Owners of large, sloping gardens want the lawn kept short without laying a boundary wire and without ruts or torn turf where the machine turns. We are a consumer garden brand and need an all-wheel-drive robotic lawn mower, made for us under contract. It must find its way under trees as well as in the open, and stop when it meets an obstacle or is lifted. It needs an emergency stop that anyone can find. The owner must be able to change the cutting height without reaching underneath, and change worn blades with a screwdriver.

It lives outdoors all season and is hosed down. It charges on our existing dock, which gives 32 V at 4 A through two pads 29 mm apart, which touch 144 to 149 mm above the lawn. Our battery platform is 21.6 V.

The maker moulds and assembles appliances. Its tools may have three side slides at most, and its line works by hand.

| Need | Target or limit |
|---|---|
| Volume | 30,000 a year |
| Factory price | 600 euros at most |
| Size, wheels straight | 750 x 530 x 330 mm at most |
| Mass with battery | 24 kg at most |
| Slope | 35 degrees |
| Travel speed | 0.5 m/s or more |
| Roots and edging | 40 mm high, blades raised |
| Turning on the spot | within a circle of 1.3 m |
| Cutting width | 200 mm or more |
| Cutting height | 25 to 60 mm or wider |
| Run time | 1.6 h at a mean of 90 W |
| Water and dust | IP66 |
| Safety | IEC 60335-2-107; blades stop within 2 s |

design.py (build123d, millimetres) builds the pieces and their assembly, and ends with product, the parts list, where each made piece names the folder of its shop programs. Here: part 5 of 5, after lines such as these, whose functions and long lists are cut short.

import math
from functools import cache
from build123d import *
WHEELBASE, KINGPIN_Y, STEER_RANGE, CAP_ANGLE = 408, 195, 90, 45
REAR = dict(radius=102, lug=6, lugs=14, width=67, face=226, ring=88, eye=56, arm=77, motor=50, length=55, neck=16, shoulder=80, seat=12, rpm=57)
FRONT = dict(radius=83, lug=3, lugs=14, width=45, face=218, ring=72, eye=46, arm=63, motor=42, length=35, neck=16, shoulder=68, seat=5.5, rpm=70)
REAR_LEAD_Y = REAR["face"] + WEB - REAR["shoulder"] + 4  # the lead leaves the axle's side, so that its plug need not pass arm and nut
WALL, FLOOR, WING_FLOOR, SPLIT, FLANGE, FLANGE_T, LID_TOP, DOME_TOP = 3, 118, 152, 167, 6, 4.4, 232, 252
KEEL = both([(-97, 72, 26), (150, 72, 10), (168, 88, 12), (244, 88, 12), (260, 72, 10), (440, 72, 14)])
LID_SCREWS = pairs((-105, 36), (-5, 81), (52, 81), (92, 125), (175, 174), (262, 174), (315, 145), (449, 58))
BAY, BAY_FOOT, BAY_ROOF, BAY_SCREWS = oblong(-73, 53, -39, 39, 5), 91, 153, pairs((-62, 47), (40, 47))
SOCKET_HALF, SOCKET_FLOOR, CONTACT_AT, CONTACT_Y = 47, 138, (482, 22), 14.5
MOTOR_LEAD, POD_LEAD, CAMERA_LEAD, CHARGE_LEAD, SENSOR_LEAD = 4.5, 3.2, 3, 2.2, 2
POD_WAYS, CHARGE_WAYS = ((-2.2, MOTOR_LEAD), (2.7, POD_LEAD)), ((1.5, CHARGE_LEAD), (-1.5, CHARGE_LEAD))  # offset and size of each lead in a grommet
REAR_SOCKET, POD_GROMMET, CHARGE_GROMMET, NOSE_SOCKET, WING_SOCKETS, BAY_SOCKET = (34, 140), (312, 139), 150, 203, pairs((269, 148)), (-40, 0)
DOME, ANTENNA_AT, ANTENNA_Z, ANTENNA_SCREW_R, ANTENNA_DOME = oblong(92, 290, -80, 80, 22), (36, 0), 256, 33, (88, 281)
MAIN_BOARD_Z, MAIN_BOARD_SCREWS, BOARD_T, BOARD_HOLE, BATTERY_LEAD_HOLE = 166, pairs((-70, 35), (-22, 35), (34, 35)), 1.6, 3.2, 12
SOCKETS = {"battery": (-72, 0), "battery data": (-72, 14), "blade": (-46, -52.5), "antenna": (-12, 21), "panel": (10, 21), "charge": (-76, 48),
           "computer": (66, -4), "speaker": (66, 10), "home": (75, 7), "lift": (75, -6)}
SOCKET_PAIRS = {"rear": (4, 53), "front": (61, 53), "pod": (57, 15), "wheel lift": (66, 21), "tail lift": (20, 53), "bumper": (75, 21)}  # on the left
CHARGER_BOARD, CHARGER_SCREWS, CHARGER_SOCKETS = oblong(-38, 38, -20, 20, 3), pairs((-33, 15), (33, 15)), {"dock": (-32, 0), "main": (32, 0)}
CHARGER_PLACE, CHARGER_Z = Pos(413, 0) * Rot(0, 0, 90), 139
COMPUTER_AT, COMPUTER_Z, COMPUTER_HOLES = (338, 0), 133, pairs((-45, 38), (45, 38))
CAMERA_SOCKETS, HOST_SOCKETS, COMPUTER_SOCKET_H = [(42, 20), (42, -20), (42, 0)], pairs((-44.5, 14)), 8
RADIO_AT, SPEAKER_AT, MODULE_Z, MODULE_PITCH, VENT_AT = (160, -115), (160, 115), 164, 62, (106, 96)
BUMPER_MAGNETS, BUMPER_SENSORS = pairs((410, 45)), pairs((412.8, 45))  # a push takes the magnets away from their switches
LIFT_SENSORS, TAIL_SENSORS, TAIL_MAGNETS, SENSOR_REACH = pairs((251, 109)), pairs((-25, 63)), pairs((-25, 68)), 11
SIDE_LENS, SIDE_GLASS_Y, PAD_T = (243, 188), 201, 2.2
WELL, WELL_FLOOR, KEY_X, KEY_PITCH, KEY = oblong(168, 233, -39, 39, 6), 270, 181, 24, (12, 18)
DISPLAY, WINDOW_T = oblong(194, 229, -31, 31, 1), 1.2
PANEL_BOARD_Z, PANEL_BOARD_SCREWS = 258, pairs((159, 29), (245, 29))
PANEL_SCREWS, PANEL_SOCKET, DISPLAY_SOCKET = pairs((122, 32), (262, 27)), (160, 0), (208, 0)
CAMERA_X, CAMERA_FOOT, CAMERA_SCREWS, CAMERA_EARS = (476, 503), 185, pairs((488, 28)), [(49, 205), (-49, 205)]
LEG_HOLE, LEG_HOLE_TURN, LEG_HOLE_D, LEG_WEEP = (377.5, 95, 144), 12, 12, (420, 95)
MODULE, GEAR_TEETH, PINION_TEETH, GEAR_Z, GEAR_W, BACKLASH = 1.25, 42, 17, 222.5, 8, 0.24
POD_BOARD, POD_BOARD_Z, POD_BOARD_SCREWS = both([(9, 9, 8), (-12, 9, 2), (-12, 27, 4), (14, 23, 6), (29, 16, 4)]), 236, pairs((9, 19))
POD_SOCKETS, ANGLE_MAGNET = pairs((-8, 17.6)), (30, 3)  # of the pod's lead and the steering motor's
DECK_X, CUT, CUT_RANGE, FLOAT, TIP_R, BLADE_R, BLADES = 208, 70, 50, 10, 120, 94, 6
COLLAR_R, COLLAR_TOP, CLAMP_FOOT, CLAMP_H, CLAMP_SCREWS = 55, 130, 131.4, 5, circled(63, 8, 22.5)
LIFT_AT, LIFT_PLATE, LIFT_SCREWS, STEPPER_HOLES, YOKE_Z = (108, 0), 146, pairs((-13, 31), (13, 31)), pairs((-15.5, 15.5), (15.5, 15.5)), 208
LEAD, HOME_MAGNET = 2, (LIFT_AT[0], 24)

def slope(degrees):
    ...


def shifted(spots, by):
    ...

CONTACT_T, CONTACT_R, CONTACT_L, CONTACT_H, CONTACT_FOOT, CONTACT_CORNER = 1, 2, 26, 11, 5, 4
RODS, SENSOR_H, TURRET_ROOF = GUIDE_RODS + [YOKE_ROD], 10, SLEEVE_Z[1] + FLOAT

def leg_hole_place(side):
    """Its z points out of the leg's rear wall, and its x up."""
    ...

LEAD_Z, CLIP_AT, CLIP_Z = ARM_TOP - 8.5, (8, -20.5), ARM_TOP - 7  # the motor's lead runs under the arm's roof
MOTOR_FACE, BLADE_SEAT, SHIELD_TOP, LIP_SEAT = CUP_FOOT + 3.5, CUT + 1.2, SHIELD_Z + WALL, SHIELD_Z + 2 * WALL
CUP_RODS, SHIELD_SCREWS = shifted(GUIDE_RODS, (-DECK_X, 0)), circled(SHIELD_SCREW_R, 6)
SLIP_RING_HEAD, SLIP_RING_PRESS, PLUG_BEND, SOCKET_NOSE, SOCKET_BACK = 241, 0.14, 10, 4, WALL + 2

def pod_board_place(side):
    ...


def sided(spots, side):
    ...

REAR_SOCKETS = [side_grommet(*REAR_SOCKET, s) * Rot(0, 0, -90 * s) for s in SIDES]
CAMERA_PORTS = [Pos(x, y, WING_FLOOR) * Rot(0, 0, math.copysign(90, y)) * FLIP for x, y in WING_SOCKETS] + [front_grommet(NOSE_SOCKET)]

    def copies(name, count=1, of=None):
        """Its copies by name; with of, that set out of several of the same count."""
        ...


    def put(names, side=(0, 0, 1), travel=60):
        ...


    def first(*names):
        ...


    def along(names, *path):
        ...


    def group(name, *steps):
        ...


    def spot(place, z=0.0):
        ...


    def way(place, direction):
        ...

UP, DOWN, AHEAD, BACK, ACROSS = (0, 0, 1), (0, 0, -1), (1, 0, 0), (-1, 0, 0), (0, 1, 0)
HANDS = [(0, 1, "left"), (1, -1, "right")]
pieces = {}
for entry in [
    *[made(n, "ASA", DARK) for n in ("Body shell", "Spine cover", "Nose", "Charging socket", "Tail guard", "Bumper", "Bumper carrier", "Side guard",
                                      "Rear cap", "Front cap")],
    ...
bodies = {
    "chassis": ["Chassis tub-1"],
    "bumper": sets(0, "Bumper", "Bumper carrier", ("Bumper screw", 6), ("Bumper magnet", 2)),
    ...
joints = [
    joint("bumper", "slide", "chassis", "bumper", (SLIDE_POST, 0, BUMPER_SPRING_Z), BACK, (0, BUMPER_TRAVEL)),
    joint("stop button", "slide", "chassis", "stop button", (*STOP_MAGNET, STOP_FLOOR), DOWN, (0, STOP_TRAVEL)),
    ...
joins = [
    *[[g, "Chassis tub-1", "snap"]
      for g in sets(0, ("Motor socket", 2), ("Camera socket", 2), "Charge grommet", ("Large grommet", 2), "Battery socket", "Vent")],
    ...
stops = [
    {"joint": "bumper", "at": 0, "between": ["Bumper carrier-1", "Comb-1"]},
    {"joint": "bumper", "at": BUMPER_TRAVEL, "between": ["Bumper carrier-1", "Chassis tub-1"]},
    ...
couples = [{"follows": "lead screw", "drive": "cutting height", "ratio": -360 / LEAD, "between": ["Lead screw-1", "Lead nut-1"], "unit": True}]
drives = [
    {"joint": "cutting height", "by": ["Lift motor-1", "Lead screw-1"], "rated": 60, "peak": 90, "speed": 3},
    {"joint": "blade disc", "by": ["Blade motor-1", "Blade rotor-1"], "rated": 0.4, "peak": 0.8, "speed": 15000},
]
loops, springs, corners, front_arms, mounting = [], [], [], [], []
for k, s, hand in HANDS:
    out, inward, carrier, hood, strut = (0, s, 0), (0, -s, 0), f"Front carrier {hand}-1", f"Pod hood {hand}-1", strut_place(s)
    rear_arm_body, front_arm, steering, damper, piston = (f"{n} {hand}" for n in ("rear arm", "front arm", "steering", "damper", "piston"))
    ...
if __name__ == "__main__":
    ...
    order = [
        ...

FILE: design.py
        group("lid", first("Chassis lid-1"), put("Camera socket-3", AHEAD, 10),
              put("RTK antenna-1", DOWN, 110), put(copies("Antenna screw", 4), DOWN, 110),
              put("Panel gasket-1", UP, 25), put("@panel", UP, 25), put(copies("Panel screw", 4), DOWN, 100), put("Strut bridge-1", UP, 40),
              put(copies("Bridge screw", 4), UP, 30)),
        group("camera", first("Camera bezel-1"), put(["Camera window-1", "Lamp lens-1"], AHEAD, 15), put("Stereo camera-1", BACK, 20),
              put(copies("Bezel screw", 2), BACK, 40)),
        group("nose", first("Nose-1"), put("@camera", AHEAD, 50), put(copies("Camera screw", 2), DOWN, 30)),
        group("top", first("Body shell-1"), put("@cover left", ACROSS, 50), put("@cover right", (0, -1, 0), 50),
              put(copies("Cover screw", 4, 0), (0, -1, 0), 20), put(copies("Cover screw", 4, 1), ACROSS, 20),
              put("Trim-1", UP, 30), put(copies("Trim screw", 6), DOWN, 30), put("Tail light-1", UP, 30), put("Spine cover-1"),
              put(copies("Spine screw", 6), DOWN, 30)),
        group("bumper", first("Bumper carrier-1"), put(copies("Bumper magnet", 2), UP, 10), put(copies("Bumper spring", 2), UP, 20), put("Bumper-1", UP, 30),
              put(copies("Bumper screw", 6), DOWN, 45)),

        first("Chassis tub-1"), put("Motor socket-1", ACROSS, 10), put("Motor socket-2", (0, -1, 0), 10),
        put("Charge grommet-1", AHEAD, 9), put("Battery socket-1", DOWN, 75),
        put(["Vent-1", *copies("Buffer", 2), *copies("Camera socket", 2)], DOWN, 50), put(copies("Hall switch", 2) + copies("Lift sensor", 4)),
        put(copies("Switch screw", 6)),
        put("Bellows-1", UP, 80), put("Clamp ring-1"), put(copies("Clamp screw", len(CLAMP_SCREWS))),
        put([*copies("Guide rod", 2), "Yoke rod-1"]), put("@lift motor"), put(copies("Lift plate screw", 4)), put("@yoke", UP, 70), put("@cup", UP, 170),
        put(["Blade motor-1", "Blade rotor-1"], UP, 170), put("@flange", DOWN, 40), put(copies("Blade motor screw", 4), DOWN, 40),
        put(["Main board-1", "Charger board-1", "Vision computer-1", "Radio module-1", "Speaker-1"]),
        put(copies("Main board screw", 6) + copies("Charger screw", 4) + copies("Computer screw", 4) + copies("Module screw", 4)),
        # The front arms' leads are plugged in while the tub is open; all that comes after the lid has a sealed socket outside
        *front_arms, put(copies("Charging contact", 2)), put(copies("Contact screw", 2)), put("Charging socket-1"), put(copies("Socket screw", 2)),
        put("Seal cord-1", UP, 100), put("@lid", UP, 110),
        put(copies("Lid screw", len(LID_SCREWS)), UP, 130), along("Tail guard-1", (0, 0, 6), (-50, 0, 0)), put(copies("Tail guard screw", 2), DOWN, 25),
        put("@nose", AHEAD, 90), put(copies("Nose screw", 2), UP, 90), put("Camera plug-3", way(CAMERA_PORTS[2], UP), 10),
        put("@top", UP, 180), put(copies("Shell screw", 8), DOWN, 130),
        put("@battery", DOWN, 70), put("@battery cover", DOWN, 15), put(copies("Battery screw", 4), DOWN, 20),
        *mounting, put(copies("Bumper buffer", 2), AHEAD, 18), put("@bumper", DOWN, 60), put("Comb-1", DOWN, 40), put(copies("Comb screw", 6), DOWN, 80),
        put("Deck shield-1", DOWN, 60), put(copies("Shield screw", len(SHIELD_SCREWS)), DOWN, 45), put("@disc", DOWN, 40), put("Shaft shim-1", DOWN, 20),
        put("@skid", DOWN, 20),
        put("Shaft washer-1", DOWN, 15), put("Shaft screw-1", DOWN, 25),
    ]

    def lead(d, *stretches, finish="black rubber"):
        """Each stretch is a body and the corners that the cable is led round on it; between stretches it hangs free."""
        through = []
        for body, *spots in stretches:
            spots = [Vector(p) for p in spots]
            ways = [(b - a).normalized() for a, b in zip(spots, spots[1:])]
            points = [(spots[0], ways[0])]
            for p, a, b in zip(spots[1:], ways, ways[1:]):
                r, half = BEND * d, a.get_angle(b) / 2
                crown = (p + (b - a).normalized() * (r / math.cos(math.radians(half)) - r), (a + b).normalized())
                points += [(p - a * r * slope(half), a), *[crown] * (half > 25), (p + b * r * slope(half), b)]
            through += [[body, [round(v, 2) for v in p], [round(v, 4) for v in heading]] for p, heading in points + [(spots[-1], ways[-1])]]
        return {"d": d, "finish": finish, "through": through}

    def plugged(socket, level, base=MAIN_BOARD_Z + BOARD_T):
        """The last two corners: over the socket, and in it."""
        return [(*socket, level), (*socket, base)]

    def on_computer(socket, level):
        return plugged(shifted([socket], COMPUTER_AT)[0], level, COMPUTER_Z + COMPUTER_SOCKET_H)

    def tail(port, beyond=0):
        """Where the lead leaves the angled plug in that socket."""
        return spot(port * Pos(PLUG_BEND + beyond, 0), SOCKET_NOSE + PLUG_BEND)

    def lane(level):
        """Past the deck and the lift, on the left."""
        return [(x, y, level) for x, y in LANE]

    # Each lead runs at a level of its own
    BEND, LANE = 3.3, [(250, 84), (166, 84), (90, 44)]
    LEVEL = {"radio": 177, "home": 181, "camera": 182, "speaker": 184, "bumper": 187, "wheel lift": 190, "computer": 194, "pod": 199, "motor": 205,
             "charge": 211, "panel": 218}
    (bay_x, bay_y), (lift_x, lift_y), (home_x, home_y), (speaker_x, speaker_y), (radio_x, radio_y) = BAY_SOCKET, LIFT_AT, HOME_MAGNET, SPEAKER_AT, RADIO_AT
    (dock_x, dock_y), charger_out = [spot(CHARGER_PLACE * Pos(CHARGER_SOCKETS[name]))[:2] for name in ("dock", "main")]
    nose_plug = tail(CAMERA_PORTS[2])
    cables = [
        lead(MOTOR_LEAD, ("chassis", *plugged((bay_x - 1.5, bay_y), LEVEL["motor"], BAY_ROOF + 2 * WALL)[::-1], *plugged(SOCKETS["battery"], LEVEL["motor"]))),
        lead(2.5, ("chassis", *plugged((bay_x + 2.3, bay_y), LEVEL["charge"], BAY_ROOF + 2 * WALL)[::-1], *plugged(SOCKETS["battery data"], LEVEL["charge"]))),
        lead(MOTOR_LEAD, ("chassis", *plugged(charger_out, LEVEL["charge"], CHARGER_Z + BOARD_T)[::-1], *lane(LEVEL["charge"]),
                          *plugged(SOCKETS["charge"], LEVEL["charge"]))),
        lead(5, ("deck", (DECK_X, -8, MOTOR_FACE + 66), (DECK_X, -8, 236), (DECK_X - 10, -30, 236)),
             ("chassis", (100, -44, 213), (70, -38, 213), *plugged(SOCKETS["blade"], LEVEL["charge"]))),
        lead(3, ("chassis", (lift_x, lift_y - 21.15, LIFT_PLATE - 11), (lift_x, -42, LIFT_PLATE - 11), (lift_x, -42, LEVEL["radio"]),
                 *plugged(SOCKETS["lift"], LEVEL["bumper"]))),
        lead(SENSOR_LEAD, ("chassis", (home_x - 6, home_y, LIFT_PLATE + 5), (86, home_y - 6, LIFT_PLATE + 7), (86, home_y - 6, LEVEL["home"]),
                           *plugged(SOCKETS["home"], LEVEL["home"]))),
        lead(3.5, ("chassis", *on_computer(HOST_SOCKETS[0], LEVEL["computer"])[::-1], *lane(LEVEL["computer"]),
                   *plugged(SOCKETS["computer"], LEVEL["computer"]))),
        lead(3, ("chassis", (radio_x + 26, radio_y + 12, MODULE_Z + 10), (250, -96, LEVEL["radio"]), *on_computer(HOST_SOCKETS[1], LEVEL["radio"]))),
        *[lead(1.4, ("chassis", (speaker_x - 8.5, speaker_y - 8.5, MODULE_Z + 7 + k), (90, 54, LEVEL["speaker"] + 0.8 * k),
                     *plugged(shifted([(0, -k)], SOCKETS["speaker"])[0], LEVEL["speaker"] + 0.8 * k))) for k in (1, -1)],
        lead(3, ("chassis", (*ANTENNA_AT, ANTENNA_Z - 5), (*ANTENNA_AT, LEVEL["charge"]), *plugged(SOCKETS["antenna"], LEVEL["pod"]))),
        lead(CAMERA_LEAD, ("chassis", (CAMERA_X[0], 30, nose_plug[2]), (nose_plug[0], 30, nose_plug[2]), nose_plug)),
        lead(CAMERA_LEAD, ("chassis", spot(CAMERA_PORTS[2], -SOCKET_BACK), *on_computer(CAMERA_SOCKETS[2], NOSE_SOCKET))),
        lead(3.5, ("chassis", (*PANEL_SOCKET, PANEL_BOARD_Z), (*PANEL_SOCKET, 243), (150, 48, 243), (100, 48, LEVEL["panel"]),
                   *plugged(SOCKETS["panel"], LEVEL["panel"]))),
        lead(0.3, ("chassis", (DISPLAY[1][0] - 6, 0, WELL_FLOOR - 3.5), (DISPLAY[1][0] - 6, 0, PANEL_BOARD_Z + BOARD_T + 1),
                   (*DISPLAY_SOCKET, PANEL_BOARD_Z + BOARD_T + 0.3)), finish="white plastic"),
    ]
    (low, _), (high, _), (pod_x, pod_z), leg_y, wall = *POD_WAYS, POD_GROMMET, LEG_HOLE[1], KEEL[0][1] + 2
    rear_socket, side_plug, side_y = spot(REAR_SOCKETS[0], -SOCKET_BACK), tail(CAMERA_PORTS[0]), SIDE_GLASS_Y - 17.5

    for k, s, hand in HANDS:
        side = lambda body, *spots: (body if body == "chassis" else f"{body} {hand}", *sided(spots, s))
        on_board = lambda socket, x, z=2 + BOARD_T: sided([spot(pod_board_place(s) * Pos(x, socket[1]), z)], s)[0]
        down_leg = lambda x, z, offset: [(x, leg_y, z), (x, leg_y, LEG_HOLE[2] + offset), *[spot(leg_hole_place(1) * Pos(offset, 0), t) for t in (-16, 20)]]
        into_tub = lambda y, level, offset: [(*p, pod_z + offset) for p in ((pod_x + 5, wall + 11), (pod_x, wall + 6), (pod_x, y))] + [(pod_x, y, level)]
        cables += [
            lead(MOTOR_LEAD, side("rear arm", (0, REAR_LEAD_Y, REAR["radius"] + 8.5), (0, REAR_LEAD_Y, REAR["radius"] + 12)),
                 side("chassis", tail(REAR_SOCKETS[0], 2), tail(REAR_SOCKETS[0]))),
            lead(MOTOR_LEAD, side("chassis", rear_socket, (rear_socket[0], 51, rear_socket[2]), (rear_socket[0], 51, LEVEL["motor"]),
                                  *plugged(SOCKET_PAIRS["rear"], LEVEL["motor"]))),
            lead(MOTOR_LEAD, side("steering", (WHEELBASE, 144, FRONT["radius"] + 8.5), (WHEELBASE, 144, 142), (WHEELBASE, 161.5, LEAD_Z),
                                  (WHEELBASE, KINGPIN_Y - PLUG_BEND, LEAD_Z))),
            lead(MOTOR_LEAD, side("front arm", (WHEELBASE, KINGPIN_Y - 14, SLIP_RING_HEAD), (WHEELBASE, 172, SLIP_RING_HEAD), *down_leg(434, SLIP_RING_HEAD, low)),
                 side("chassis", *into_tub(51, LEVEL["motor"], low), *lane(LEVEL["motor"])[:2], *plugged(SOCKET_PAIRS["front"], LEVEL["motor"]))),
            lead(POD_LEAD, side("front arm", on_board(POD_SOCKETS[0], POD_SOCKETS[0][0]), on_board(POD_SOCKETS[0], -50), *down_leg(428, 233, high)),
                 side("chassis", *into_tub(55.5, LEVEL["pod"], high), *lane(LEVEL["pod"]), *plugged(SOCKET_PAIRS["pod"], LEVEL["pod"]))),
            lead(2.5, side("front arm", on_board(POD_SOCKETS[1], POD_SOCKETS[1][0]), on_board((0, -15.5), -35),
                           on_board((0, -15.5), -35, GEAR_Z - 1 - POD_BOARD_Z))),
            lead(SENSOR_LEAD, side("chassis", *plugged(BUMPER_SENSORS[0], LEVEL["bumper"], FLOOR + WALL + SENSOR_H)[::-1], (330, 36, LEVEL["bumper"]),
                                   (296, 42, LEVEL["bumper"]), *lane(LEVEL["bumper"]), *plugged(SOCKET_PAIRS["bumper"], LEVEL["bumper"]))),
            lead(SENSOR_LEAD, side("chassis", *plugged(LIFT_SENSORS[0], LEVEL["wheel lift"], WING_FLOOR + WALL + SENSOR_H)[::-1],
                                   *lane(LEVEL["wheel lift"])[1:], *plugged(SOCKET_PAIRS["wheel lift"], LEVEL["wheel lift"]))),
            lead(SENSOR_LEAD, side("chassis", *plugged(shifted([(0, 1.5)], TAIL_SENSORS[0])[0], LEVEL["bumper"], FLOOR + WALL + SENSOR_H)[::-1],
                                   (8, TAIL_SENSORS[0][1], LEVEL["bumper"]), *plugged(SOCKET_PAIRS["tail lift"], LEVEL["bumper"]))),
            lead(CAMERA_LEAD, side("chassis", (SIDE_LENS[0] + 14, side_y, SIDE_LENS[1] - 4), (side_plug[0], side_y, SIDE_LENS[1] - 4),
                                   (side_plug[0], side_y, side_plug[2]), side_plug)),
            lead(CAMERA_LEAD, side("chassis", *plugged(WING_SOCKETS[0], LEVEL["camera"], WING_FLOOR + SOCKET_BACK)[::-1], (285, 35, LEVEL["camera"]),
                                   *on_computer(CAMERA_SOCKETS[0], LEVEL["camera"]))),
        ]
        y, foot = CHARGE_WAYS[k][0], SOCKET_FLOOR + CONTACT_T + CHARGE_LEAD / 2
        cables.append(lead(CHARGE_LEAD, ("chassis", (CONTACT_AT[0] - 8, s * CONTACT_AT[1], foot), (459.5, s * CONTACT_AT[1], foot), (459.5, y, CHARGE_GROMMET),
                                         (429, y, CHARGE_GROMMET), (dock_x - y, y, 162), *plugged((dock_x - y, dock_y), 162, CHARGER_Z + BOARD_T)),
                           finish="red rubber" if s > 0 else "black rubber"))

    product = {
        "name": "All-wheel-drive robotic lawn mower",
        "yearly": 30000,
        "pieces": pieces,
        "bodies": bodies,
        "joins": joins,
        "joints": joints,
        "stops": stops,
        "loops": loops,
        "couples": couples,
        "springs": springs,
        "slings": [["Bellows-1", "chassis", "deck"]],
        "bends": [[c, "Bumper carrier-1"] for c in copies("Bumper buffer", 2)],
        "drives": drives,
        # Rails. Dock: 32 V 4 A, charging contacts -> charger board (TPS54560), which runs from the dock alone, holds 25 V and 1 A by itself, and gives
        # 4 A when the controller asks for it -> ideal diode -> 5 A fuse -> main board; 6 cores.
        # Battery: 21.6 V 7.5 Ah with protection board and thermistor -> socket in the bay's roof -> XT30 -> 15 A fuse.
        # From the fuse, two TPS54560: 5 V 5 A (3.6 A at most in use), and from that 3.3 V 0.3 A (AMS1117); and the holding rail, 6 V 5 A.
        # The middle key or the dock switches both on, and the controller keeps them on until a long press or a low battery; off, all takes under 0.1 mA.
        # Drives: 21.6 V, 4 A in work, through the 16 A relays K1 (wheels, steering, lift) and K2 (blade); the controller keeps their sum under 15 A.
        # The coils' current runs through three transistors in series: one for each of the stop button's two channels, and one for the controller, which
        # wants a restart from the keys. When K1 opens, the holding rail lets the wheels brake and stand on a slope, but not travel; a diode leads
        # what they give back to the battery. When K2 opens, it lays 2.2 ohm across the blade's bridges, which stops the disc in 1.5 s.
        # Rear hub motors, 2.1 A, 4.3 A peak, and front ones, 1.5 A, 3.5 A peak: three half bridges DRV8145 each, Hall sensors to the controller; 8 cores,
        # by a sealed socket in the tub's wall (rear) or a slip ring in the kingpin (front).
        # Blade motor, 5.5 A, 11 A peak: three DRV8145; Hall sensors to the controller; 8 cores.
        # Steering motors, 0.9 A, held to 1 A: one DRV8871 each; 8 cores to the pod board with its two angle sensors and lamps (3.3 V), and 2 cores on.
        # Lift stepper, 1 A a phase: one DRV8871 for each winding; 4 cores. Home and bumper Hall switches (3.3 V): controller inputs; 3 cores each.
        # Lift sensors on all four arms (3.3 V): analogue inputs, whose threshold the controller learns with the wheels hanging; 3 cores each.
        # Panel board (3.3 V) with stop switches, keys, rain studs and the display on its flat cable: 12 cores.
        # Antenna (5 V, UART): 4 cores. Speaker: PAM8302; 2 cores.
        # Vision computer (5 V 2.4 A, UART): 6 cores; it feeds the radio module, and the three cameras by sealed sockets. There is no fan, and no mechanical brake.
        "cables": cables,
        "rolls": {"along": [1, 0, 0], "wheels": [[f"{n.lower()} wheel {hand}", f"{n} tyre-{k + 1}"] for n in ("Rear", "Front") for k, s, hand in HANDS]},
        "order": order,
        "show": [
            {"move": {"cutting height": -30, "blade disc": 720}, "seconds": 1.2},
            {"move": {"roll": 500, "blade disc": 3600}, "seconds": 2, "steady": True},
            {"move": {"steering left": 50, "steering right": 30, "blade disc": 4680}, "seconds": 0.8},
            {"move": {"steering left": -30, "steering right": -50, "front arm left": 3, "rear arm right": 5, "blade disc": 5760}, "seconds": 1},
            {"move": {"steering left": 0, "steering right": 0, "front arm left": 0, "rear arm right": 0, "roll": 700, "cutting height": 0, "blade disc": 6480},
             "seconds": 1.2},
        ],
        "spec": {"size": [661, 475, 294], "grams": 21300, "volts": 21.6, "watts": 90, "ip": 66, "run_hours": 1.6},
    }
